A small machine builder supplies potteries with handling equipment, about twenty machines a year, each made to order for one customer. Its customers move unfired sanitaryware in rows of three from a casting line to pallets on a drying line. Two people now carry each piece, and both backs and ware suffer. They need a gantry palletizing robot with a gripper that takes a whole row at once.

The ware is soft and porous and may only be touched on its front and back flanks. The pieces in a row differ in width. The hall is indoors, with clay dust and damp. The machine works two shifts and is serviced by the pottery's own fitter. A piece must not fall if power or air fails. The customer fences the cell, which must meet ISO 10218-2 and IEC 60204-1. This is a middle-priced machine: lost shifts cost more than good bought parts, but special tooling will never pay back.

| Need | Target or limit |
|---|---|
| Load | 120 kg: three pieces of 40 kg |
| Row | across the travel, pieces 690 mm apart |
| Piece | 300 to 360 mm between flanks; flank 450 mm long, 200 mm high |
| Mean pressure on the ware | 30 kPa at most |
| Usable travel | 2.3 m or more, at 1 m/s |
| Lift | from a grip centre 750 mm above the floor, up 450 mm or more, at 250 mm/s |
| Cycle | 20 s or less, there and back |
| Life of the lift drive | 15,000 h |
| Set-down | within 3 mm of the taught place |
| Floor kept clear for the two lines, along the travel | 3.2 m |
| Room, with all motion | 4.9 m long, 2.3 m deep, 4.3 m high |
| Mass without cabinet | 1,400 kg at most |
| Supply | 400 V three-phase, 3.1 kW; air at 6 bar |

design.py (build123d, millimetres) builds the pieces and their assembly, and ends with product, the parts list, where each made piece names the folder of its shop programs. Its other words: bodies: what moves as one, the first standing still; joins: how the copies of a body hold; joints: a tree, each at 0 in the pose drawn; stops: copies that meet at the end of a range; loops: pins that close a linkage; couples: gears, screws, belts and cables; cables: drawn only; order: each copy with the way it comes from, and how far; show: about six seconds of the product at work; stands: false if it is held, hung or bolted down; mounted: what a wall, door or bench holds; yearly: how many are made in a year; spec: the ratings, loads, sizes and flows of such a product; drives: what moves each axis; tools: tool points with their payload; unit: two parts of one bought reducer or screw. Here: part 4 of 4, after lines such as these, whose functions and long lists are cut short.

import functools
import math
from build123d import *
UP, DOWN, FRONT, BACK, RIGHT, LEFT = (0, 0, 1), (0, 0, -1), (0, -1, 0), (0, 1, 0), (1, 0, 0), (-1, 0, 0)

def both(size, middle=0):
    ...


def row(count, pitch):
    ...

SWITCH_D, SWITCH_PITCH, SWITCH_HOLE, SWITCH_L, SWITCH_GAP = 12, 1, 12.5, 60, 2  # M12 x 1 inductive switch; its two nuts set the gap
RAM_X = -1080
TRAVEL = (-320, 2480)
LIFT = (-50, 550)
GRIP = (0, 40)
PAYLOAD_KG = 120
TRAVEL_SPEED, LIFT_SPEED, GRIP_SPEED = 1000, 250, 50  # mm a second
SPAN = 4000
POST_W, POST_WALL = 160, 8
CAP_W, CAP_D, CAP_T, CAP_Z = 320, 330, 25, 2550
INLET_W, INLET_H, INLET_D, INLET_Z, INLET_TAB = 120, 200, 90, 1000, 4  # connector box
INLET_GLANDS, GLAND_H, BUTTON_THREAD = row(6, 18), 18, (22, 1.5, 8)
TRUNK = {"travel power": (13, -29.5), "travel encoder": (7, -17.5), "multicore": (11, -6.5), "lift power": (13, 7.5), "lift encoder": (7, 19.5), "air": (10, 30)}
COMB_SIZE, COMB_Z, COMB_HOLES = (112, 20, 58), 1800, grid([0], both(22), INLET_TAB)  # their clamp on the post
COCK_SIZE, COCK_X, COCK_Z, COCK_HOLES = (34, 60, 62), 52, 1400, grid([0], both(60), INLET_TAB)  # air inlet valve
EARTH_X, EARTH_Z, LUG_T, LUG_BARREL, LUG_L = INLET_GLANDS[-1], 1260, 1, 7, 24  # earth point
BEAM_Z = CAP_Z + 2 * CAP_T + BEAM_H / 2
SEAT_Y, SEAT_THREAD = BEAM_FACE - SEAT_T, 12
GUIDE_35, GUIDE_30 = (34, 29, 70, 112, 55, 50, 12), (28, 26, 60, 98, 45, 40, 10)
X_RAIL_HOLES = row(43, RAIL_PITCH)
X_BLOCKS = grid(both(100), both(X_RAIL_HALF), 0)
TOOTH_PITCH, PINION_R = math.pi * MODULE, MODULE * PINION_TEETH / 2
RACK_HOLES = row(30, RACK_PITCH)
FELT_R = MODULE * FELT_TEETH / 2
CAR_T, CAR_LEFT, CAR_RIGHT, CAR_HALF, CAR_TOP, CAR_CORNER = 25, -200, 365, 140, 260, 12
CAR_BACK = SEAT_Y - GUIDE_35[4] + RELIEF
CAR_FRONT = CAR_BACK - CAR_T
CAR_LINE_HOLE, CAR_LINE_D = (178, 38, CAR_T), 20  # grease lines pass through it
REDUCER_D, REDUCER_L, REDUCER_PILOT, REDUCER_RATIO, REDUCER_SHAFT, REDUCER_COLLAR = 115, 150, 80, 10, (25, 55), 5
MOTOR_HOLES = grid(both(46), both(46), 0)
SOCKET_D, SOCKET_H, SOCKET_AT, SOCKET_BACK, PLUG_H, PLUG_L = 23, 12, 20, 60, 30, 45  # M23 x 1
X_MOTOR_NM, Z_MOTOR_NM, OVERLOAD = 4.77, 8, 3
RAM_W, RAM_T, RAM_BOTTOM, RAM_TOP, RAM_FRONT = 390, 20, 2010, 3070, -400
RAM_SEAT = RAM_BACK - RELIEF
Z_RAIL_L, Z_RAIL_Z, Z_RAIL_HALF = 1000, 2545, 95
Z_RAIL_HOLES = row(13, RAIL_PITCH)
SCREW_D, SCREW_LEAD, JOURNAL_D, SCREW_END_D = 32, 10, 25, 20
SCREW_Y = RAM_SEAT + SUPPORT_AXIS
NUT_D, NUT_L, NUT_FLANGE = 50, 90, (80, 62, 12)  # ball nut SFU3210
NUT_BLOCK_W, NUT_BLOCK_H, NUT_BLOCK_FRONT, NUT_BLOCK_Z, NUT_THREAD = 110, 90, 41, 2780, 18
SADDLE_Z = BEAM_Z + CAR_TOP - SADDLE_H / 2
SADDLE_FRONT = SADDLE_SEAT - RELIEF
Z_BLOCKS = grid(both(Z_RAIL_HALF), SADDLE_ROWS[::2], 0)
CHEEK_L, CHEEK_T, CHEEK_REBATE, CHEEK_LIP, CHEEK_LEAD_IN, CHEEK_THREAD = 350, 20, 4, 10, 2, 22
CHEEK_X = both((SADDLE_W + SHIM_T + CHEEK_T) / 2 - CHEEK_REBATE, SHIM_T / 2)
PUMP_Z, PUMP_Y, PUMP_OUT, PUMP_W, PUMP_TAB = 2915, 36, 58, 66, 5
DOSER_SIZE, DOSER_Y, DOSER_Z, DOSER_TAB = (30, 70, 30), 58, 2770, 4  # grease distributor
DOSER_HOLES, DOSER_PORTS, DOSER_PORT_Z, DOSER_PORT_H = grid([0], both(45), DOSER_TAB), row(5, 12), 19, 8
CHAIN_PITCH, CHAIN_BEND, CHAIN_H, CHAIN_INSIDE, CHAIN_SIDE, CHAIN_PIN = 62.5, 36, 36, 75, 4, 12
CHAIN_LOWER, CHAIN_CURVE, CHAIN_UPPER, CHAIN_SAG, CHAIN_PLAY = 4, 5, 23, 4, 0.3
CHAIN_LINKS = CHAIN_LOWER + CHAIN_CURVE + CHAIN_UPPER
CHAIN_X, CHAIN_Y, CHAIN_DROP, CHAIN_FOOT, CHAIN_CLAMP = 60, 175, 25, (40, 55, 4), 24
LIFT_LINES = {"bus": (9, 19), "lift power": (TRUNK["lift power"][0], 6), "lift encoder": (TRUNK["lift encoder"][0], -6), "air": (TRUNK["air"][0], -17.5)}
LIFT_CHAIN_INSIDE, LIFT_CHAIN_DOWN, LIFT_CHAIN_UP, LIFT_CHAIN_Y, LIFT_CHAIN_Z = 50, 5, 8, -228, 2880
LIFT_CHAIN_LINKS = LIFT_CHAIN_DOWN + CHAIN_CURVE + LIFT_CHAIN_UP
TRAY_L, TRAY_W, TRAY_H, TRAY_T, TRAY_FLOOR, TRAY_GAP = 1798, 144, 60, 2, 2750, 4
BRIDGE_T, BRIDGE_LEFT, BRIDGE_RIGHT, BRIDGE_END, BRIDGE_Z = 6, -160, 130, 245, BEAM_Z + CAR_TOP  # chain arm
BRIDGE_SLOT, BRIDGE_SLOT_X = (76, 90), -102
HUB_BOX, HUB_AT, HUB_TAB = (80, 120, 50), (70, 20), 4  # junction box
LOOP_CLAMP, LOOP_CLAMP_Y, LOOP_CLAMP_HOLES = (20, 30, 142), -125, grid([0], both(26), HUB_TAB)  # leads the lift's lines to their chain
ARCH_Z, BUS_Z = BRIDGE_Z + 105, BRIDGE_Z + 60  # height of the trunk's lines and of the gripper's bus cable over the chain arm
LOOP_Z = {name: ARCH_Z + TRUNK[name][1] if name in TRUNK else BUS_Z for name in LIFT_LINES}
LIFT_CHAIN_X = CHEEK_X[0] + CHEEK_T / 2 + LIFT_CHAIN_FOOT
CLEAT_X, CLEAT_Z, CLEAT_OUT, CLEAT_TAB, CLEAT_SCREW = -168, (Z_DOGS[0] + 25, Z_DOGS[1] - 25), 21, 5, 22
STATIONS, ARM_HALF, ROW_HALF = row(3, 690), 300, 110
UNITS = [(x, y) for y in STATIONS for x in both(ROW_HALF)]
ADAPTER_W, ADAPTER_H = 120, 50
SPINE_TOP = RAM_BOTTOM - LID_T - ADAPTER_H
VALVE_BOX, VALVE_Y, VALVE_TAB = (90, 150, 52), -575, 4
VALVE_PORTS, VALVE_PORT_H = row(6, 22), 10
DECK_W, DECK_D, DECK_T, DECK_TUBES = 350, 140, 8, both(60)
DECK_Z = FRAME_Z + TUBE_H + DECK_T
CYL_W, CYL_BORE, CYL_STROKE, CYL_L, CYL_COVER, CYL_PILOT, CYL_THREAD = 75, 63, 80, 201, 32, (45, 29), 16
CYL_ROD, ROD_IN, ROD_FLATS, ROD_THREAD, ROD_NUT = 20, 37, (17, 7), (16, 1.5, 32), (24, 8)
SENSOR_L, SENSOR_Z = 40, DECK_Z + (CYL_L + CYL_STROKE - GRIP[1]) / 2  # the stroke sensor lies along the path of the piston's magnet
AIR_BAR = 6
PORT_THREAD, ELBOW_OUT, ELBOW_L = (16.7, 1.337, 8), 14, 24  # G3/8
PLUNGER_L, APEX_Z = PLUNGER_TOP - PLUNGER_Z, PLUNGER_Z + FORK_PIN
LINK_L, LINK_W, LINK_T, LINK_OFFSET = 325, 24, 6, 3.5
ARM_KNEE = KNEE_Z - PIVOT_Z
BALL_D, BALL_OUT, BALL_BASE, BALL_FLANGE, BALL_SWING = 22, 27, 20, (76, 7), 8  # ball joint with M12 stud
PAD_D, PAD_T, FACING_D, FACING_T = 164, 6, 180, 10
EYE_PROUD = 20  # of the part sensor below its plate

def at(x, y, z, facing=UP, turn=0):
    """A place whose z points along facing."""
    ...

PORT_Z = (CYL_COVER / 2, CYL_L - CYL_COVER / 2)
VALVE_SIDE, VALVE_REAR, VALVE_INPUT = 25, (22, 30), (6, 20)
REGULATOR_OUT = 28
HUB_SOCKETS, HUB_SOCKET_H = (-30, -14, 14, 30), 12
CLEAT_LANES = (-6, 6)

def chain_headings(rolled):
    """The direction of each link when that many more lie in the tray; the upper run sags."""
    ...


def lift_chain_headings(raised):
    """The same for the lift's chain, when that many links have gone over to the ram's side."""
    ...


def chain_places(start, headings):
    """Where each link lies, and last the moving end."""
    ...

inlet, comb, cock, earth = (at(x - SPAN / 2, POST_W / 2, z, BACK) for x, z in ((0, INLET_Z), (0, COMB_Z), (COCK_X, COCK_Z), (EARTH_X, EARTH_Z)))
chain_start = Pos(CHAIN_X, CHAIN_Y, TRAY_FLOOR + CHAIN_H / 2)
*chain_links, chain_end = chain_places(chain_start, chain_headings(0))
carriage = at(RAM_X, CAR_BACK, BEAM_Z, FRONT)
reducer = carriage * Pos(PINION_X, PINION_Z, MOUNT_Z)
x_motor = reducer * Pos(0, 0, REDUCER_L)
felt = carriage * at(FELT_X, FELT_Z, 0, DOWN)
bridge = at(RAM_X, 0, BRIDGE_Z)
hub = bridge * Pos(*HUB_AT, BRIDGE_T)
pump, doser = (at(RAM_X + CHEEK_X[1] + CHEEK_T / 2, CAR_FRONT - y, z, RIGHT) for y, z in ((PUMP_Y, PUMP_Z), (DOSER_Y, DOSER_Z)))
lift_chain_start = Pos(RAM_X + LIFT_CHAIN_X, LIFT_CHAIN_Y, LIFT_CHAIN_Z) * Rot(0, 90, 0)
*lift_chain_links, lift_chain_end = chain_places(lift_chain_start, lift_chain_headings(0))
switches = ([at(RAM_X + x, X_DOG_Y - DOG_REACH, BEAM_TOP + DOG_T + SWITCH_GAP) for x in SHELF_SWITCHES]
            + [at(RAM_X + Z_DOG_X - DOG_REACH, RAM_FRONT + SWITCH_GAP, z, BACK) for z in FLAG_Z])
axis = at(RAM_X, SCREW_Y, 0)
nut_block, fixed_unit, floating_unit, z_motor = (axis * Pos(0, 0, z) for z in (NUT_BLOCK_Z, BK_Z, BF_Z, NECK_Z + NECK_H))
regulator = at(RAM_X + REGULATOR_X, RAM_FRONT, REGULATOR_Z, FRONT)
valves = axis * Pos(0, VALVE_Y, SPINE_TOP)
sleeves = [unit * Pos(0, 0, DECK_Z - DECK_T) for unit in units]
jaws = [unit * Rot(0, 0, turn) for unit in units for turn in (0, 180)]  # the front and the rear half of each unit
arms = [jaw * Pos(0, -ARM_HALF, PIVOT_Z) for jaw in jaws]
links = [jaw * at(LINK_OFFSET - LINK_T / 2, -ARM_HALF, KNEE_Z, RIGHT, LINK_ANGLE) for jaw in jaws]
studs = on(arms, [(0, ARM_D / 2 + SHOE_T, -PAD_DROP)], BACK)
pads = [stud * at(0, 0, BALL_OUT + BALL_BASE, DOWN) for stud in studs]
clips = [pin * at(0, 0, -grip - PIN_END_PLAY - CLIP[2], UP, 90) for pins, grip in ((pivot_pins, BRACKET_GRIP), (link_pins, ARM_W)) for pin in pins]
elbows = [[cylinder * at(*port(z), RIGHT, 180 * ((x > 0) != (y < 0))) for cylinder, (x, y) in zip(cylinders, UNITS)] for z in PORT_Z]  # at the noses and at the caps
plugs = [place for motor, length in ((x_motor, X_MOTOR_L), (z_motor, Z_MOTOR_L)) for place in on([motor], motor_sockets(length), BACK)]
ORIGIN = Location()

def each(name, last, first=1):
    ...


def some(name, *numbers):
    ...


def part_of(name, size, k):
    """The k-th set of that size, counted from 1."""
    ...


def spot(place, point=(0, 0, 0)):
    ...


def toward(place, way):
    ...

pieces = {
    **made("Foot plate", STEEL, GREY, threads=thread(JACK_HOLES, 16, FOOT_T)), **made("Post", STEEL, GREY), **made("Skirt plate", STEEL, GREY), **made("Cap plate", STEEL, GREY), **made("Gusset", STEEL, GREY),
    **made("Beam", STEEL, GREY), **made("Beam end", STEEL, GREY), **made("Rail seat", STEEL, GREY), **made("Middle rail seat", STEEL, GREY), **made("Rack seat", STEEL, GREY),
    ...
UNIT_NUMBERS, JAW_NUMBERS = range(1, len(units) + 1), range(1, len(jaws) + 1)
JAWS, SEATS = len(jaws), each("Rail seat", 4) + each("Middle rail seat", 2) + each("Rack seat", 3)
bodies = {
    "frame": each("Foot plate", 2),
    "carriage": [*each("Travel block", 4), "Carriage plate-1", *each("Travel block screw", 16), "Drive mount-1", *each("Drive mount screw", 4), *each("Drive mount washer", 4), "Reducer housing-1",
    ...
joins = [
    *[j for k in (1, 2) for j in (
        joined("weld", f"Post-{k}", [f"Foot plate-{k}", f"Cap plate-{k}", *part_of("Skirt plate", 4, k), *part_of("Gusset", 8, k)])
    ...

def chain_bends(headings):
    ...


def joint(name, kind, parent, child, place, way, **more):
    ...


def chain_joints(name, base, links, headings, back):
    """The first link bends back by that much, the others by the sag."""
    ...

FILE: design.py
joints = [
    joint("travel", "slide", "frame", "carriage", carriage, RIGHT, range=list(TRAVEL)),
    joint("pinion", "hinge", "carriage", "pinion", reducer, FRONT),
    joint("felt pinion", "hinge", "carriage", "felt pinion", felt, FRONT),
    joint("travel rotor", "hinge", "carriage", "travel rotor", x_motor, FRONT),
    joint("lift", "slide", "carriage", "ram", nut_block, UP, range=list(LIFT)),
    joint("lift screw", "hinge", "ram", "lift screw", fixed_unit, UP),
    *[joint(f"grip {k}", "slide", "ram", f"plunger {k}", sleeves[k - 1], UP, range=list(GRIP)) for k in UNIT_NUMBERS],
    *[joint(f"link {j}", "hinge", f"plunger {(j + 1) // 2}", f"link {j}", jaw * Pos(LINK_OFFSET, 0, APEX_Z), toward(jaw, RIGHT)) for j, jaw in zip(JAW_NUMBERS, jaws)],
    *[joint(f"arm {j}", "hinge", "ram", f"arm {j}", arm, toward(arm, RIGHT)) for j, arm in zip(JAW_NUMBERS, arms)],
    *[joint(f"pad {j}", "ball", f"arm {j}", f"pad {j}", stud * Pos(0, 0, BALL_OUT), toward(stud, UP), range=list(both(BALL_SWING)), holds_by=[f"Ball stud-{j}", f"Ball socket-{j}"]) for j, stud in zip(JAW_NUMBERS, studs)],
    *chain_joints("chain", "frame", chain_links, chain_headings(0), 0), *chain_joints("lift chain", "carriage", lift_chain_links, lift_chain_headings(0), CHAIN_SAG),
]

# Electrics. The cabinet stands apart and is left out; its two plugs enter the connector box behind the left post. The cell's fence is left out too.
#   400 V 3~ mains -> lockable isolator, 16 A breaker and type B residual-current breaker -> two servo drives with safe torque off, 5 A rated and 15 A peak each.
#   Travel motor (3.5 A, 10.5 A peak): travel drive, cable 4 x 1.5 + 2 x 1 mm2 (d 13), whose pair feeds the brake, 24 V 0.8 A behind a 2 A fuse, from the drive's brake relay; its encoder: 5 V 0.2 A from that drive (d 7).
#   Lift motor (3 A, 9 A peak): lift drive; cable, brake and encoder as above.
#   24 V 10 A supply -> 4 A fuse -> multicore 18 x 0.75 mm2 (d 11) -> junction box, 3 A in all: four limit switches (the drives' overtravel inputs, d 4), grease pump (PLC relay, 0.9 A, d 5)
#     and the gripper's bus cable (d 9) -> valve terminal: twelve solenoids (0.05 A each, on cores of their own), six stroke sensors, three part sensors and the pressure switch (d 3).
#   Safety relay, two channels each: the stop button on the post (through the signal plug), those on the cabinet and the hand pendant, and the fence's gate switch and light curtain.
#     It stops both drives, takes their torque off, drops both brakes and cuts the solenoids' supply: the valves spring to their closed centre, and the arms stop where they are and keep their load.
#   Earth: the frame by a 6 mm2 lead (d 4.5) from the connector box's stud to a screw of its own; carriage and ram by the earth cores of their motors' cables. The gripper has 24 V only.
#   Air, 6 bar: coupling -> lockable valve on the post -> hose (d 10) -> regulator -> valve terminal, one valve a cylinder -> twelve tubes (d 6) -> a throttle at each cylinder's cap (opens) and one with a check valve at its nose (grips).
#     The check valve keeps the grip if air or a tube fails. A pilot tube (d 4) from the cap's throttle opens it when the arms are to open; its button lets the air out by hand, to free the arms or after lock-out.
#   Grease: pump -> hose (d 6) -> distributor -> ten lines (d 4, one of d 9) to the eight guide blocks, the ball nut and the felt pinion.
SHEATH, HOSE, EARTH, GREASE_LINE = "black rubber", "#2a4fb0 plastic", "#7fa832 plastic", "black plastic"
RISE_X, ram_middle = RAM_X + BRIDGE_SLOT_X, at(RAM_X, 0, 0)


def cable(d, finish, *runs):
    return {"d": d, "finish": finish, "through": [point for run in runs for point in run]}


def run(body, place, *points):
    """Points of a cable on one body, each with its direction, measured from place."""
    return [[body, spot(place, point), toward(place, way)] for point, way in points]


def through_chain(name, bodies, start, links, end, lane):
    """From the clamp of a chain's fixed end to that of its moving end."""
    clamp = both(CHAIN_CLAMP / 2, -CHAIN_FOOT[0])
    return (run(bodies[0], start, *[((x, lane, 0), RIGHT) for x in clamp]) + [point for k, link in enumerate(links, 1) for point in run(f"{name} link {k}", link, ((CHAIN_PITCH / 2, lane, 0), RIGHT))]
            + run(bodies[1], end, *[((x, lane, 0), LEFT) for x in reversed(clamp)]))


def trunk(name):
    """From the connector box or the air valve up behind the post, along the tray, through the chain and up through the chain arm."""
    lane = TRUNK[name][1]
    gland, y = INLET_GLANDS[list(TRUNK).index(name)] - SPAN / 2, CHAIN_Y + lane
    behind, floor = POST_W / 2 + INLET_D / 2, TRAY_FLOOR + TRUNK[name][0] / 2 + 2
    start = spot(cock, (0, COCK_SIZE[1] / 2 + GLAND_H, INLET_D / 2)) if name == "air" else (gland, behind, INLET_Z + INLET_H / 2 + GLAND_H)
    return (run("frame", ORIGIN, (start, UP), ((gland, behind, COMB_Z - COMB_SIZE[1]), UP), ((gland, behind, COMB_Z + COMB_SIZE[1]), UP), ((-1885, y + 38, CAP_Z + CAP_T), UP), ((-1760, y, floor + 16), RIGHT),
                ((-1500, y, floor), RIGHT), ((-200, y, floor), RIGHT))
            + through_chain("chain", ("frame", "carriage"), chain_start, chain_links, bridge * Pos(0, CHAIN_Y, -CHAIN_DROP), lane)
            + run("carriage", ORIGIN, ((RISE_X, y, BRIDGE_Z + 25), UP), ((RISE_X, 95, ARCH_Z + lane), FRONT)))


def to_the_ram(name):
    """Through the loop clamp, and down the lift's chain and up again."""
    return (run("carriage", ram_middle, *[((BRIDGE_SLOT_X, y, LOOP_Z[name]), FRONT) for y in reversed(both(LOOP_CLAMP[0] / 2, LOOP_CLAMP_Y))], ((LIFT_CHAIN_X, LIFT_CHAIN_Y + LIFT_LINES[name][1], BRIDGE_Z - 15), DOWN))
            + through_chain("lift chain", ("carriage", "ram"), lift_chain_start, lift_chain_links, lift_chain_end, LIFT_LINES[name][1]))


def into_plug(body, k):
    return run(body, plugs[k], ((0, -PLUG_L - 20, PLUG_H), BACK), ((0, -PLUG_L, PLUG_H), BACK))


def travel_lead(name, k):
    """Down behind the switch shelf, and forward round its end."""
    aside, z = 16 * k, ARCH_Z + TRUNK[name][1]
    return cable(TRUNK[name][0], SHEATH, trunk(name), run("carriage", ram_middle, ((BRIDGE_SLOT_X, 0, z), FRONT), ((-20, aside - 78, z), RIGHT), ((105, aside - 78, z), RIGHT), ((185, aside - 78, 2975), DOWN),
                                                         ((250, aside - 78, 2888), RIGHT), ((300 + aside, -130, 2888), FRONT), ((300 + aside, -180, 2886), FRONT)), into_plug("carriage", k))


def lift_lead(name, k):
    return cable(TRUNK[name][0], SHEATH, trunk(name), to_the_ram(name), into_plug("ram", k))


def down_the_ram(lane):
    return run("ram", at(RAM_X + CLEAT_X + lane, RAM_FRONT - CLEAT_OUT, 0), *[((0, 0, z), DOWN) for z in (CLEAT_Z[1] + 12, CLEAT_Z[0], 2190)])


def into_hub_front(k):
    return run("carriage", hub, ((HUB_SOCKETS[k], -HUB_BOX[1] / 2 - HUB_SOCKET_H - 12, 34), BACK), ((HUB_SOCKETS[k], -HUB_BOX[1] / 2 - HUB_SOCKET_H, 34), BACK))


def hub_side(k, way):
    return run("carriage", hub, ((-HUB_BOX[0] / 2 - HUB_SOCKET_H, row(3, 40)[k], 34), way))


def into_valve_rear(way):
    return run("ram", valves, ((way * VALVE_REAR[0], VALVE_BOX[1] / 2 + 70, VALVE_REAR[1]), FRONT), ((way * VALVE_REAR[0], VALVE_BOX[1] / 2 + VALVE_PORT_H, VALVE_REAR[1]), FRONT))


def lane_height(lane):
    return SPINE_TOP + 5 + 7 * lane


def along_spine(way, station, lane):
    """From the middle or the rear station forward on the spine; the rear one's lines pass between adapter and cylinder."""
    z, gap = lane_height(lane), (ADAPTER_W / 2 + ROW_HALF - CYL_W / 2) / 2
    points = [(100, station - 250)] + ([(gap, 130), (gap, -130)] if station > 0 else []) + [(gap, -390)]
    return run("ram", axis, *[((way * x, y, z), FRONT) for x, y in points])


def air_tube(k, end):
    """From a cylinder to its own valve, whose right port feeds the nose and whose left port the cap; so one of its two tubes crosses the spine."""
    x, station = UNITS[k]
    way, side, number = math.copysign(1, x), -1 if end else 1, 2 * (k // 2) + 1 - end
    out, port_y, top = way * (ROW_HALF + CYL_W / 2 + ELBOW_OUT), VALVE_Y + VALVE_PORTS[k], SPINE_TOP + VALVE_BOX[2] + VALVE_PORT_H
    if station < 0:
        rise_y = VALVE_Y + VALVE_PORTS[number]
        rise = [((out, rise_y, DECK_Z + 85), UP), ((out, rise_y, 1935), UP)]
        crest = (way * 58, port_y, 2035) if side == way else (way * VALVE_SIDE, port_y, 2050)
        way_over = run("ram", axis, *([] if end else rise), ((way * 125, rise_y, 2000), (-way, 0, 1)), (crest, (-way, 0, 0)))
    else:
        across = [] if side == way else run("ram", axis, ((0, -295, lane_height(7 - number)), (side, -0.5, 0)))
        way_over = (along_spine(way, station, 7 - number)[:-1] + across + along_spine(side, station, 7 - k)[-1:]
                    + run("ram", axis, ((side * (76 - 9 * k), port_y + 40, top + 78 - 9 * k), FRONT)))
    return cable(6, HOSE, run("ram", elbows[end][k], ((ELBOW_L, 0, ELBOW_OUT), RIGHT)), way_over, run("ram", axis, ((side * VALVE_SIDE, port_y, top), DOWN)))


def pilot_tube(k):
    """From the throttle at a cylinder's cap down to the check valve at its nose."""
    x, station = UNITS[k]
    out, y = math.copysign(ROW_HALF + CYL_W / 2 + ELBOW_OUT, x), station + (-1 if station < 0 else 1) * (ELBOW_L + 22)
    return cable(4, HOSE, run("ram", elbows[1][k], ((-ELBOW_L, 0, ELBOW_OUT), LEFT)), run("ram", axis, ((out, y, DECK_Z + PORT_Z[1] - 22), DOWN), ((out, y, DECK_Z + PORT_Z[0] + 22), DOWN)),
                 run("ram", elbows[0][k], ((-ELBOW_L, 0, ELBOW_OUT), RIGHT)))


def into_valve_side(way, k):
    y = VALVE_Y + VALVE_PORTS[k]
    return run("ram", axis, ((way * (82 - 4 * k), y + 31 - 4 * k, SPINE_TOP + VALVE_INPUT[1]), FRONT), ((way * (VALVE_BOX[0] / 2 + VALVE_INPUT[0]), y, SPINE_TOP + VALVE_INPUT[1]), (-way, 0, 0)))


def stroke_lead(k):
    x, station = UNITS[k]
    way = math.copysign(1, x)
    start = run("ram", axis, ((x - way * 12, station + CYL_W / 2 - 1, SENSOR_Z + SENSOR_L / 2), UP))
    if station < 0:
        return cable(3, SHEATH, start, run("ram", axis, ((way * 100, station + 70, 1945), BACK), ((way * 108, station + 100, 1948), BACK)), into_valve_side(way, 0))
    over = run("ram", axis, ((x - way * 12, station + CYL_W / 2 + 12, 1950), UP), ((x - way * 12, station + 20, 1974), FRONT), ((x - way * 12, station - 60, 1974), FRONT))
    return cable(3, SHEATH, start, over, along_spine(way, station, (k // 2) / 2), into_valve_side(way, k // 2 + 1))


def part_lead(k):
    station = STATIONS[k]
    start = run("ram", axis, ((0, station, DECK_Z - DECK_T - EYE_PROUD + SWITCH_L), UP))
    if station < 0:
        return cable(3, SHEATH, start, run("ram", axis, ((0, station + 50, 1840), BACK), ((60, station + 120, 1850), RIGHT), ((92, station + 160, 1915), UP)), into_valve_side(1, 1))
    out = run("ram", axis, ((0, station - 50, 1840), FRONT), ((60, station - 110, 1850), RIGHT), ((100, station - 160, 1915), UP))
    return cable(3, SHEATH, start, out, along_spine(1, station, (k - 2) / 2), into_valve_side(1, k + 3))


def switch_lead(k, socket, *points):
    return cable(4, SHEATH, run("carriage", switches[k], ((0, 0, SWITCH_L), UP)), run("carriage", ram_middle, *points), into_hub_front(socket))


def outlet(side, k):
    """The distributor's outlets: those on its left side look forward, those on its right toward the carriage plate."""
    return run("carriage", doser, ((side[0] * (DOSER_SIZE[0] / 2 + DOSER_PORT_H), DOSER_PORTS[k], DOSER_PORT_Z), side))


def travel_nipple(k, way):
    """On the end of a travel block, entered that way."""
    x, z, _ = X_BLOCKS[k]
    return (x - way[0] * GUIDE_35[3] / 2, SEAT_Y - 42, BEAM_Z + z), way


def lift_nipple(k):
    """On the end of a lift block that faces the nut."""
    x, z, _ = Z_BLOCKS[k]
    return (x, RAM_SEAT + 37, SADDLE_Z + z - math.copysign(GUIDE_30[3] / 2, z)), UP if z > 0 else DOWN


def front_line(k, *points):
    """Round the right cheek's lip, into the room between saddle and ram."""
    x, z = CHEEK_X[1] + CHEEK_T / 2 + DOSER_PORT_Z, DOSER_Z + DOSER_PORTS[k]
    return cable(4, GREASE_LINE, outlet(LEFT, k), run("carriage", ram_middle, ((x, SADDLE_FRONT, z), FRONT), ((x - 22, SADDLE_FRONT - 22, z), LEFT), *points))


def rear_line(k, *points):
    """Through the carriage plate."""
    x, z = CAR_LINE_HOLE[0], BEAM_Z + CAR_LINE_HOLE[1] + 5 * (k - 2)
    return cable(4, GREASE_LINE, outlet(RIGHT, k), run("carriage", ram_middle, ((x, CAR_FRONT, z), BACK), ((x, CAR_BACK - 3, z), BACK), *points))


cables = [
    travel_lead("travel power", 0), travel_lead("travel encoder", 1), lift_lead("lift power", 3), lift_lead("lift encoder", 2),
    cable(TRUNK["multicore"][0], SHEATH, trunk("multicore")[:-1], run("carriage", hub, ((-160, 85, 75), (0.2, -1, 0))), hub_side(2, RIGHT)),
    cable(TRUNK["air"][0], HOSE, trunk("air"), to_the_ram("air"), run("ram", axis, ((88, 35, 3125), FRONT), ((88, -15, 3122), FRONT), ((10, -74, 3118), LEFT), ((-115, -86, 3085), (-1, 0, -0.9))),
          down_the_ram(CLEAT_LANES[1]), run("ram", regulator, ((-35, 0, REGULATOR_OUT), RIGHT))),
    cable(TRUNK["air"][0], HOSE, run("ram", regulator, ((35, 0, REGULATOR_OUT), RIGHT)), run("ram", axis, ((15, -170, 2045), (0.1, -1, -0.3))), into_valve_rear(1)),
    cable(LIFT_LINES["bus"][0], SHEATH, hub_side(0, LEFT), run("carriage", hub, ((-85, -40, 38), LEFT)), to_the_ram("bus"),
          run("ram", axis, ((10, 128, 3165), (-1, 0, 0.7)), ((-70, 85, 3270), (-0.2, -0.4, 1)), ((-80, 5, 3345), FRONT), ((-135, -60, 3230), (-0.4, -0.2, -1)), ((-170, -86, 3085), DOWN)),
          down_the_ram(CLEAT_LANES[0]), run("ram", axis, ((-135, -140, 2112), (1, -1, -0.2)), ((-45, -250, 2030), (0.3, -1, -0.5))), into_valve_rear(-1)),
    switch_lead(0, 2, ((-245, -115, 2990), (0.5, 0.3, 1)), ((-170, -103, 3018), RIGHT), ((50, -103, 3024), RIGHT)),
    switch_lead(1, 3, ((245, -122, 2990), (-0.5, 0.2, 1)), ((180, -108, 3028), LEFT), ((135, -103, 3030), LEFT)),
    switch_lead(2, 0, ((-228, -300, 2830), UP), ((-222, -230, 2990), (0.1, 1, 1)), ((-150, -97, 3030), RIGHT), ((5, -97, 3030), RIGHT)),
    switch_lead(3, 1, ((-238, -270, 2975), (0.1, 1, 0.7)), ((-215, -150, 3035), (0.5, 1, 0.1)), ((-150, -103, 3038), RIGHT), ((20, -103, 3036), RIGHT)),
    cable(5, SHEATH, run("carriage", pump, ((32, 101, PUMP_OUT), RIGHT)), run("carriage", hub, ((95, -150, 50), (-1, 0.6, 0.7)), ((40, -110, 105), (-1, 1, 0)), ((-55, -30, 86), LEFT), ((-88, -8, 60), DOWN)), hub_side(1, RIGHT)),
    cable(3, SHEATH, run("ram", regulator, ((0, -17, 2 * REGULATOR_OUT + 2), FRONT)), run("ram", axis, ((-84, -190, 1995), FRONT), ((-76, -390, 1990), FRONT)), into_valve_side(-1, 5)),
    cable(4.5, EARTH, run("frame", inlet, ((-EARTH_X, INLET_H / 2 + GLAND_H, INLET_D / 2), BACK)), run("frame", earth, ((0, -LUG_L, LUG_BARREL / 2 + LUG_T / 2), BACK))),
    cable(6, SHEATH, run("carriage", pump, ((0, -7, PUMP_OUT + 20), FRONT)), run("carriage", doser, ((0, DOSER_PORTS[-1] + 35, 68), FRONT), ((0, DOSER_PORTS[-1], DOSER_SIZE[2] + DOSER_PORT_H), DOWN))),
    # The hose to the lower left travel block stays in front of the buffer
    cable(9, SHEATH, outlet(RIGHT, 4), run("carriage", ram_middle, ((184, -192, 2824), (0.4, -0.1, 1.1)), ((220, -198, 2868), (0.6, 0.4, 0.6)), ((223, -161, 2885), (-0.7, 1, 0)), ((197, -148, 2886), LEFT), ((-190, -150, 2884), LEFT), ((-250, -205, 2800), DOWN),
                                           ((-250, -205, 2685), DOWN), ((-205, -152, 2641), RIGHT), travel_nipple(0, RIGHT))),
    cable(4, GREASE_LINE, outlet(RIGHT, 0), run("carriage", felt, ((0, 0, -CAR_T), UP))),
    rear_line(1, ((172, -150, 2748), DOWN), ((172, -151, 2658), DOWN), travel_nipple(2, LEFT)),
    rear_line(2, ((162, -150, 2768), LEFT), ((35, -151, 2772), LEFT), travel_nipple(1, LEFT)),
    rear_line(3, ((178, -151, 2788), UP), ((178, -151, 2800), UP), travel_nipple(3, LEFT)),
    front_line(0, lift_nipple(2)), front_line(4, lift_nipple(3)),
    front_line(1, ((40, -307, 2747), LEFT), ((-40, -307, 2747), LEFT), lift_nipple(0)),
    front_line(2, ((50, -307, 2754), LEFT), ((-45, -307, 2754), LEFT), ((-95, -335, 2810), UP), lift_nipple(1)),
    front_line(3, ((37, SCREW_Y + 15, NUT_BLOCK_Z - NUT_FLANGE[2] / 2), LEFT)),
    *[air_tube(k - 1, end) for k in UNIT_NUMBERS for end in (0, 1)], *[pilot_tube(k - 1) for k in UNIT_NUMBERS],
    *[stroke_lead(k - 1) for k in UNIT_NUMBERS], *[part_lead(k) for k in range(len(STATIONS))],
]


# ---------------------------------------------------------------- order of assembly
def put(names, way=None, travel=100, **more):
    step = {"put": [names] if isinstance(names, str) else list(names), **more}
    return {**step, "from": list(way), "travel": travel} if way else step


def group(name, *steps):
    return {"group": name, "steps": list(steps)}


SIDES = (FRONT, RIGHT, BACK, LEFT)


def post_weldment(k):
    return group(f"post {k}", put(f"Foot plate-{k}"), put(f"Post-{k}", UP), put(f"Cap plate-{k}", UP),
                 *[put(f"Skirt plate-{4 * k - 3 + n}", way, 200) for n, way in enumerate(SIDES)], *[put(part_of("Gusset", 2, 4 * k - 3 + n), way) for n, way in enumerate(SIDES)])


def end_stop(k, way):
    return [group(f"stop {k}", put(f"Stop angle-{k}"), put(f"Stop rib-{k}", FRONT), put(f"Travel buffer-{k}", way), put(part_of("Buffer screw", 2, k), (-way[0], 0, 0), 30)),
            put(f"@stop {k}", FRONT, 150), put(part_of("Stop screw", 4, k), FRONT, 110)]


def jaw_groups(j):
    inward, across = toward(arms[j - 1], BACK), toward(arms[j - 1], RIGHT)
    outward, back = [-v for v in inward], [-v for v in across]
    return [group(f"bracket {j}", put(f"Pivot bracket-{j}"), put(f"Pivot bush-{2 * j - 1}", back, 30), put(f"Pivot bush-{2 * j}", across, 30)),
            group(f"pad {j}", put(f"Pad disc-{j}"), put(f"Pad facing-{j}", inward), put([f"Ball socket-{j}", f"Ball stud-{j}"], outward), put(part_of("Pad screw", 3, j), outward, 40)),
            group(f"arm {j}", put(f"Arm-{j}"), put(f"Pivot boss-{j}", across, 40), put(f"Stud boss-{j}", inward, 40), put(f"Arm shoe-{j}", inward), put(f"@pad {j}", inward), put(f"Stud nut-{j}", outward, 30)),
            group(f"link {j}", put(f"Link-{j}"), put(part_of("Link bush", 2, j), across, 20))]


def hang_jaw(j):
    inward, across = toward(arms[j - 1], BACK), toward(arms[j - 1], RIGHT)
    return [put(f"@arm {j}", path=[[0, 0, -45], [300 * math.copysign(1, UNITS[(j - 1) // 2][0]), 0, 0]]), put(f"Pivot pin-{j}", across, 70),
            put(f"@link {j}", path=[[0, 0, -31], [45 * v for v in inward], [120 * math.copysign(1, UNITS[(j - 1) // 2][0]), 0, 0]]), put(f"Link pin-{j}", across, 50)]


def covered(z):
    return any(abs(Z_RAIL_Z + z - SADDLE_Z - block) < GUIDE_30[3] / 2 + 8 for _, block, _ in Z_BLOCKS)


LIFT_RAIL_SCREWS = list(zip(each("Lift rail screw", 2 * len(Z_RAIL_HOLES)), 2 * Z_RAIL_HOLES))

order = [
    post_weldment(1), post_weldment(2), put("@post 1"), put("@post 2", UP),
    group("beam", put("Beam-1"), put("Beam end-1", LEFT), put("Beam end-2", RIGHT), put(each("Cap plate", 4, 3), DOWN), put(some("Gusset", 17, 18, 21, 22), FRONT), put(some("Gusset", 19, 20, 23, 24), BACK),
          put(SEATS, FRONT)),
    put("@beam", UP), put(each("Cap bolt", 16), UP), *[put(each("Cap nut", 16)[k::2], path=[[0, 0, -40], [0, y, 0]]) for k, y in enumerate(both(200))],
    *[put(each("Anchor", 16)[k::2], path=[[0, 0, 80], [0, y, 0]]) for k, y in enumerate(both(500))],  # drilled through the feet once the beam is level
    put(each("Travel rail", 2), FRONT), put(each("Travel rail screw", 2 * len(X_RAIL_HOLES)), FRONT, 50), put("Rack-1", FRONT), put(each("Rack screw", len(RACK_HOLES)), FRONT, 50),
    put(each("Travel block", 4, 3), path=[[-730, 0, 0], [0, -100, 0]]), put(each("Travel block", 2), path=[[-530, 0, 0], [0, -100, 0]]),
    group("carriage", put("Carriage plate-1"), put(each("Dowel", 4), FRONT, 30), put(each("Cheek", 2), FRONT), put(each("Cheek screw", 8), BACK, 50),
          put("Travel switch shelf-1", BACK), put(each("Switch bracket screw", 2), BACK, 80),
          put(each("Limit switch", 2), UP), put(each("Switch nut", 2), UP), put(each("Switch jam nut", 2), DOWN, 40),
          put(["Felt pinion axle-1", "Felt pinion-1"], BACK, 40), put("Grease distributor-1", RIGHT), put(each("Pump screw", 4, 3), RIGHT),
          put("Lift chain fixed end-1", UP), put(each("Fixed end screw", 2), LEFT)),
    put("@carriage", FRONT, 150), put(each("Travel block screw", 16), FRONT, 160),
    group("travel drive", put(["Reducer housing-1", "Reducer output-1", "Reducer input-1"]), put("Pinion key-1", UP, 120), put("Drive mount-1", BACK, 120), put(each("Reducer screw", 4), BACK, 50),
          put("Pinion-1", BACK), put("Pinion retainer-1", BACK), put("Pinion screw-1", BACK),
          put("Pinion guard-1", BACK), put(each("Guard screw", 2), RIGHT, 30), put(each("Guard screw", 4, 3), LEFT, 30)),
    *end_stop(1, RIGHT), *end_stop(2, LEFT), put(each("Switch dog", 2), UP), put(each("Dog screw", 4), UP, 30),
    put(each("Tray bracket", 4), BACK), put(each("Tray bracket screw", 8), BACK, 180), put(each("Tray", 2), UP, 150), put(each("Tray screw", 8), UP), put(each("Tray nut", 8), DOWN, 20),
    group("screw", put(["Ball screw-1", "Ball nut-1"]), group("nut block", put("Nut block-1"), put(each("Dowel", 6, 5), BACK, 30)), put("@nut block", UP, 300), put(each("Ball nut screw", 6), DOWN, 50),
          put(["Fixed support-1", "Fixed support inner-1"], UP, 160), put("Screw locknut-1", UP), put(["Floating support-1", "Floating support inner-1"], DOWN)),
    group("lift guide 1", put("Lift rail-1"), put("Lift block-1", UP, 500), put("Lift block-2", UP, 200)), group("lift guide 2", put("Lift rail-2"), put("Lift block-3", UP, 500), put("Lift block-4", UP, 200)),

    group("saddle", put("Saddle-1"), put(each("Lift bumper", 2), UP, 30), put(each("Lift bumper", 4, 3), DOWN, 30), put("Dowel-7", RIGHT, 30), put("Dowel-8", LEFT, 30)),
    group("lift", put("Ram plate-1"), put(each("Ram side", 2), BACK), put("Ram top-1", UP), put("Ram foot-1", DOWN), put("@lift guide 1", BACK, 150), put("@lift guide 2", BACK, 150),
          put([name for name, z in LIFT_RAIL_SCREWS if not covered(z)], BACK, 150),
          put([name for name, z in LIFT_RAIL_SCREWS if covered(z)], BACK, 150, aside={block: [0, 0, -150] for block in each("Lift block", 4)}),
          put("@screw", BACK, 150), put(each("Support screw", 6), BACK, 120), put("Coupling-1", UP), put("Motor neck-1", UP),
          *[put(f"Neck screw-{k + 1}", path=[[0, 0, 21], [x, 0, 0]]) for k, (x, _, _) in enumerate(MOTOR_HOLES)], put(["Lift motor-1", "Lift rotor-1"], UP), put(each("Lift motor screw", 4), UP, 300),
          put(each("Riser", 4), BACK), put("@saddle", BACK), put(each("Lift block screw", 16), BACK), put(each("Nut block screw", 4), BACK),
          put(each("Lock screw nut", 2), FRONT), put(each("Lock screw", 2), FRONT), put(each("Switch dog", 4, 3), FRONT), put(each("Dog screw", 8, 5), FRONT, 30),
          put(each("Cleat", 2) + ["Regulator-1"], FRONT), put(each("Ram fitting screw", 4), FRONT)),
    put("@lift", FRONT, 200), put(each("Saddle screw", 3), LEFT), put("Saddle shim-1", DOWN, 400), put(each("Saddle screw", 6, 4), RIGHT, 250),
    put("@travel drive", FRONT, 250), put(each("Drive mount washer", 4), FRONT, 150), put(each("Drive mount screw", 4), FRONT, 180),
    put(["Travel motor-1", "Travel rotor-1"], FRONT), put(each("Travel motor screw", 4), FRONT, 200), put(each("Motor plug", 2), UP, 40), put(each("Motor plug", 4, 3), BACK, 40),
    put("Grease pump-1", RIGHT), put(each("Pump screw", 2), RIGHT), put(each("Lift switch bracket", 2), LEFT), put(each("Switch bracket screw", 6, 3), LEFT),
    put(each("Limit switch", 4, 3), BACK, 70), put(each("Switch nut", 4, 3), BACK, 50), put(each("Switch jam nut", 4, 3), FRONT, 60),
    group("spine", put("Spine-1"), put("Spine cap-1", FRONT), put("Spine cap-2", BACK), put(each("Spine boss", 10), UP),
          put(each("Spacer post", 6), DOWN), put(each("Spacer screw", 6), UP), put("Valve terminal-1", UP), put(each("Valve screw", 2), UP)),
    group("adapter", put("Gripper adapter-1"), put(each("Dowel", 10, 9), UP, 30), put(each("Dowel", 12, 11), DOWN, 30)), put("@adapter", DOWN), put("@spine", DOWN), put(each("Spine screw", 4), DOWN, 250),
    *[step for j in JAW_NUMBERS for step in jaw_groups(j)],
    *[group(f"guide {k}", put(f"Guide sleeve-{k}"), put(f"Guide bush-{k}", DOWN, 50), put(f"Bush screw-{k}", BACK, 30)) for k in UNIT_NUMBERS],
    *[group(f"cylinder {k}", put([f"Cylinder nose-{k}", f"Cylinder barrel-{k}", f"Cylinder cap-{k}", f"Piston rod-{k}"]), put(f"Rod nut-{k}", DOWN, 40), put(f"Plunger-{k}", DOWN, 40)) for k in UNIT_NUMBERS],
    group("gripper", put("Side tube-1"), put(each("Cross tube", 4) + each("Deck tube", 6), RIGHT), put("Side tube-2", RIGHT), put("End tube-1", FRONT), put("End tube-2", BACK), put(each("Cylinder deck", 3), UP),
          put(each("Part sensor", 3), UP), put(each("Switch nut", 7, 5), UP), put(each("Switch jam nut", 7, 5), DOWN), *[put(f"@bracket {j}", DOWN) for j in JAW_NUMBERS], put(each("Bracket screw", 2 * JAWS), UP),
          *[put(f"@guide {k}", DOWN, 200) for k in UNIT_NUMBERS], *[put(f"@cylinder {k}", UP, 280) for k in UNIT_NUMBERS], put(each("Cylinder screw", 24), DOWN, 220), put(each("Stroke sensor", 6), BACK, 30),
          *[put(some(name, *numbers), way, 50) for name in ("Check elbow", "Throttle elbow") for numbers, way in (((1, 3, 5), LEFT), ((2, 4, 6), RIGHT))],
          *[step for j in sorted(JAW_NUMBERS, key=lambda j: abs(spot(links[j - 1], (0, 0, LINK_T / 2))[0] - RAM_X)) for step in hang_jaw(j)], put(each("Link pin", JAWS + 6, JAWS + 1), RIGHT, 50),
          put(each("E-clip", len(clips)), DOWN, 20)),
    put("@gripper", DOWN, 300), put(each("Deck washer", 6), DOWN), put(each("Deck screw", 6), DOWN),
    *[put(link, in_place="opened") for link in each("Lift chain link", LIFT_CHAIN_LINKS) + ["Lift chain moving end-1"]],
    put("Lift chain hanger-1", UP), put(each("Hanger screw", 2), BACK, 70), put(each("Moving end screw", 2), RIGHT, 40),
    put("Chain fixed end-1", UP), put(each("Tray screw", 10, 9), UP), put(each("Tray nut", 10, 9), DOWN, 30),
    *[put(link, in_place="opened") for link in each("Chain link", CHAIN_LINKS) + ["Chain moving end-1"]],  # each link's cheeks are sprung open over the pins of the one before
    put("Chain arm-1", UP), put(each("Chain arm screw", 3), UP), put(each("Chain screw", 2), DOWN, 50), put(["Junction box-1", "Loop clamp-1"], UP), put(each("Carriage fitting screw", 4), UP, 160),
    put(["Connector box-1", "Trunk clamp-1", "Air valve-1", "Earth lug-1"], BACK), put(each("Post fitting screw", 8) + ["Earth screw-1"], BACK), put("Stop button-1", BACK),
]


def chain_moves(name, headings, rest):
    return {f"{name} {k}": round(bend - at_rest, 3) for k, (bend, at_rest) in enumerate(zip(chain_bends(headings), chain_bends(rest)), 1) if k not in (1, len(rest) - 5)}


def carried(rolled):
    headings = chain_headings(rolled)
    travel = round(chain_places(chain_start, headings)[-1].position.X - chain_end.position.X - CHAIN_PLAY, 2)
    return {"move": {"travel": travel, **chain_moves("chain", headings, chain_headings(0))}, "seconds": 2 * CHAIN_PITCH / TRAVEL_SPEED, "steady": True}


def lifted(raised):
    return {"move": {"lift": 2 * CHAIN_PITCH * raised, **chain_moves("lift chain", lift_chain_headings(raised), lift_chain_headings(0))}, "seconds": 2 * CHAIN_PITCH / LIFT_SPEED, "steady": True}


def clamped(stroke):
    return {"move": {f"grip {k}": stroke for k in UNIT_NUMBERS}, "seconds": GRIP[1] / GRIP_SPEED}


SHOW_LINKS, SHOW_LIFT_LINKS = 17, 3
show = [clamped(GRIP[1]), *[lifted(k + 1) for k in range(SHOW_LIFT_LINKS)], *[carried(k + 1) for k in range(SHOW_LINKS)], *[lifted(k) for k in reversed(range(SHOW_LIFT_LINKS))], clamped(GRIP[0])]

TRAVEL_FORCE = round(X_MOTOR_NM * REDUCER_RATIO * 0.94 / PINION_R * 1000)
LIFT_FORCE = round(Z_MOTOR_NM * 2 * math.pi * 0.9 / SCREW_LEAD * 1000)
# A cylinder pulls on its rod side: 590 N on each pad with the arms open (408 apart), 505 N at mid-stroke and 440 N closed (274 apart).
# Less a tenth for the seals, and at a friction of 0.5, four pads hold 790 N or more: twice a piece of 40 kg, which asks 480 N in the hardest stop.
GRIP_FORCE = round(AIR_BAR / 10 * math.pi / 4 * (CYL_BORE ** 2 - CYL_ROD ** 2))

product = {
    "name": "Two-post gantry transfer robot with three-station clamp gripper",
    "yearly": 20,
    "pieces": pieces,
    "bodies": bodies,
    "joins": joins,
    "joints": joints,
    "stops": [{"joint": "travel", "at": TRAVEL[0], "between": ["Carriage plate-1", "Travel buffer-1"]}, {"joint": "travel", "at": TRAVEL[1], "between": ["Carriage plate-1", "Travel buffer-2"]},
              {"joint": "lift", "at": LIFT[0], "between": ["Ram top-1", "Lift bumper-1"]}, {"joint": "lift", "at": LIFT[1], "between": ["Ram foot-1", "Lift bumper-3"]},
              *[{"joint": f"grip {k}", "at": GRIP[0], "between": [f"Plunger-{k}", f"Guide sleeve-{k}"]} for k in UNIT_NUMBERS],
              *[{"joint": f"grip {k}", "at": GRIP[1], "between": [f"Piston rod-{k}", f"Cylinder cap-{k}"]} for k in UNIT_NUMBERS]],
    "loops": [*[{"between": [f"link {j}", f"arm {j}"], "at": spot(arm, (LINK_OFFSET, 0, ARM_KNEE)), "axis": list(RIGHT)} for j, arm in zip(JAW_NUMBERS, arms)],
              {"between": ["carriage", f"chain link {CHAIN_LINKS}"], "at": spot(chain_end), "axis": list(BACK)},
              {"between": ["ram", f"lift chain link {LIFT_CHAIN_LINKS}"], "at": spot(lift_chain_end), "axis": list(BACK)}],
    "couples": [{"follows": "pinion", "drive": "travel", "ratio": 180 / (math.pi * PINION_R), "between": ["Pinion-1", "Rack-1"]},
                {"follows": "felt pinion", "drive": "travel", "ratio": 180 / (math.pi * FELT_R), "between": ["Felt pinion-1", "Rack-1"]},
                {"follows": "travel rotor", "drive": "pinion", "ratio": REDUCER_RATIO, "between": ["Reducer input-1", "Reducer output-1"], "unit": True},
                {"follows": "lift screw", "drive": "lift", "ratio": 360 / SCREW_LEAD, "between": ["Ball screw-1", "Ball nut-1"], "unit": True}],
    "drives": [{"joint": "travel", "by": ["Travel motor-1", "Travel rotor-1"], "rated": TRAVEL_FORCE, "peak": OVERLOAD * TRAVEL_FORCE, "speed": TRAVEL_SPEED, "brake": True},
               {"joint": "lift", "by": ["Lift motor-1", "Lift rotor-1"], "rated": LIFT_FORCE, "peak": OVERLOAD * LIFT_FORCE, "speed": LIFT_SPEED, "brake": True},
               *[{"joint": f"grip {k}", "by": [f"Cylinder barrel-{k}", f"Piston rod-{k}"], "rated": GRIP_FORCE, "peak": GRIP_FORCE, "speed": GRIP_SPEED} for k in UNIT_NUMBERS]],
    # The payload hangs on the faces of the twelve pads in equal shares: 40 kg at each station.
    "tools": [{"on": f"Pad facing-{j}", "at": spot(pad, (0, 0, -PAD_T - FACING_T)), "payload_kg": PAYLOAD_KG / JAWS} for j, pad in zip(JAW_NUMBERS, pads)],
    "cables": cables,
    "order": order,
    "show": show,
    "stands": False,
    "mounted": each("Foot plate", 2) + each("Anchor", 16),
    "spec": {"grams": 1206000, "volts": 400, "watts": 3100},
}
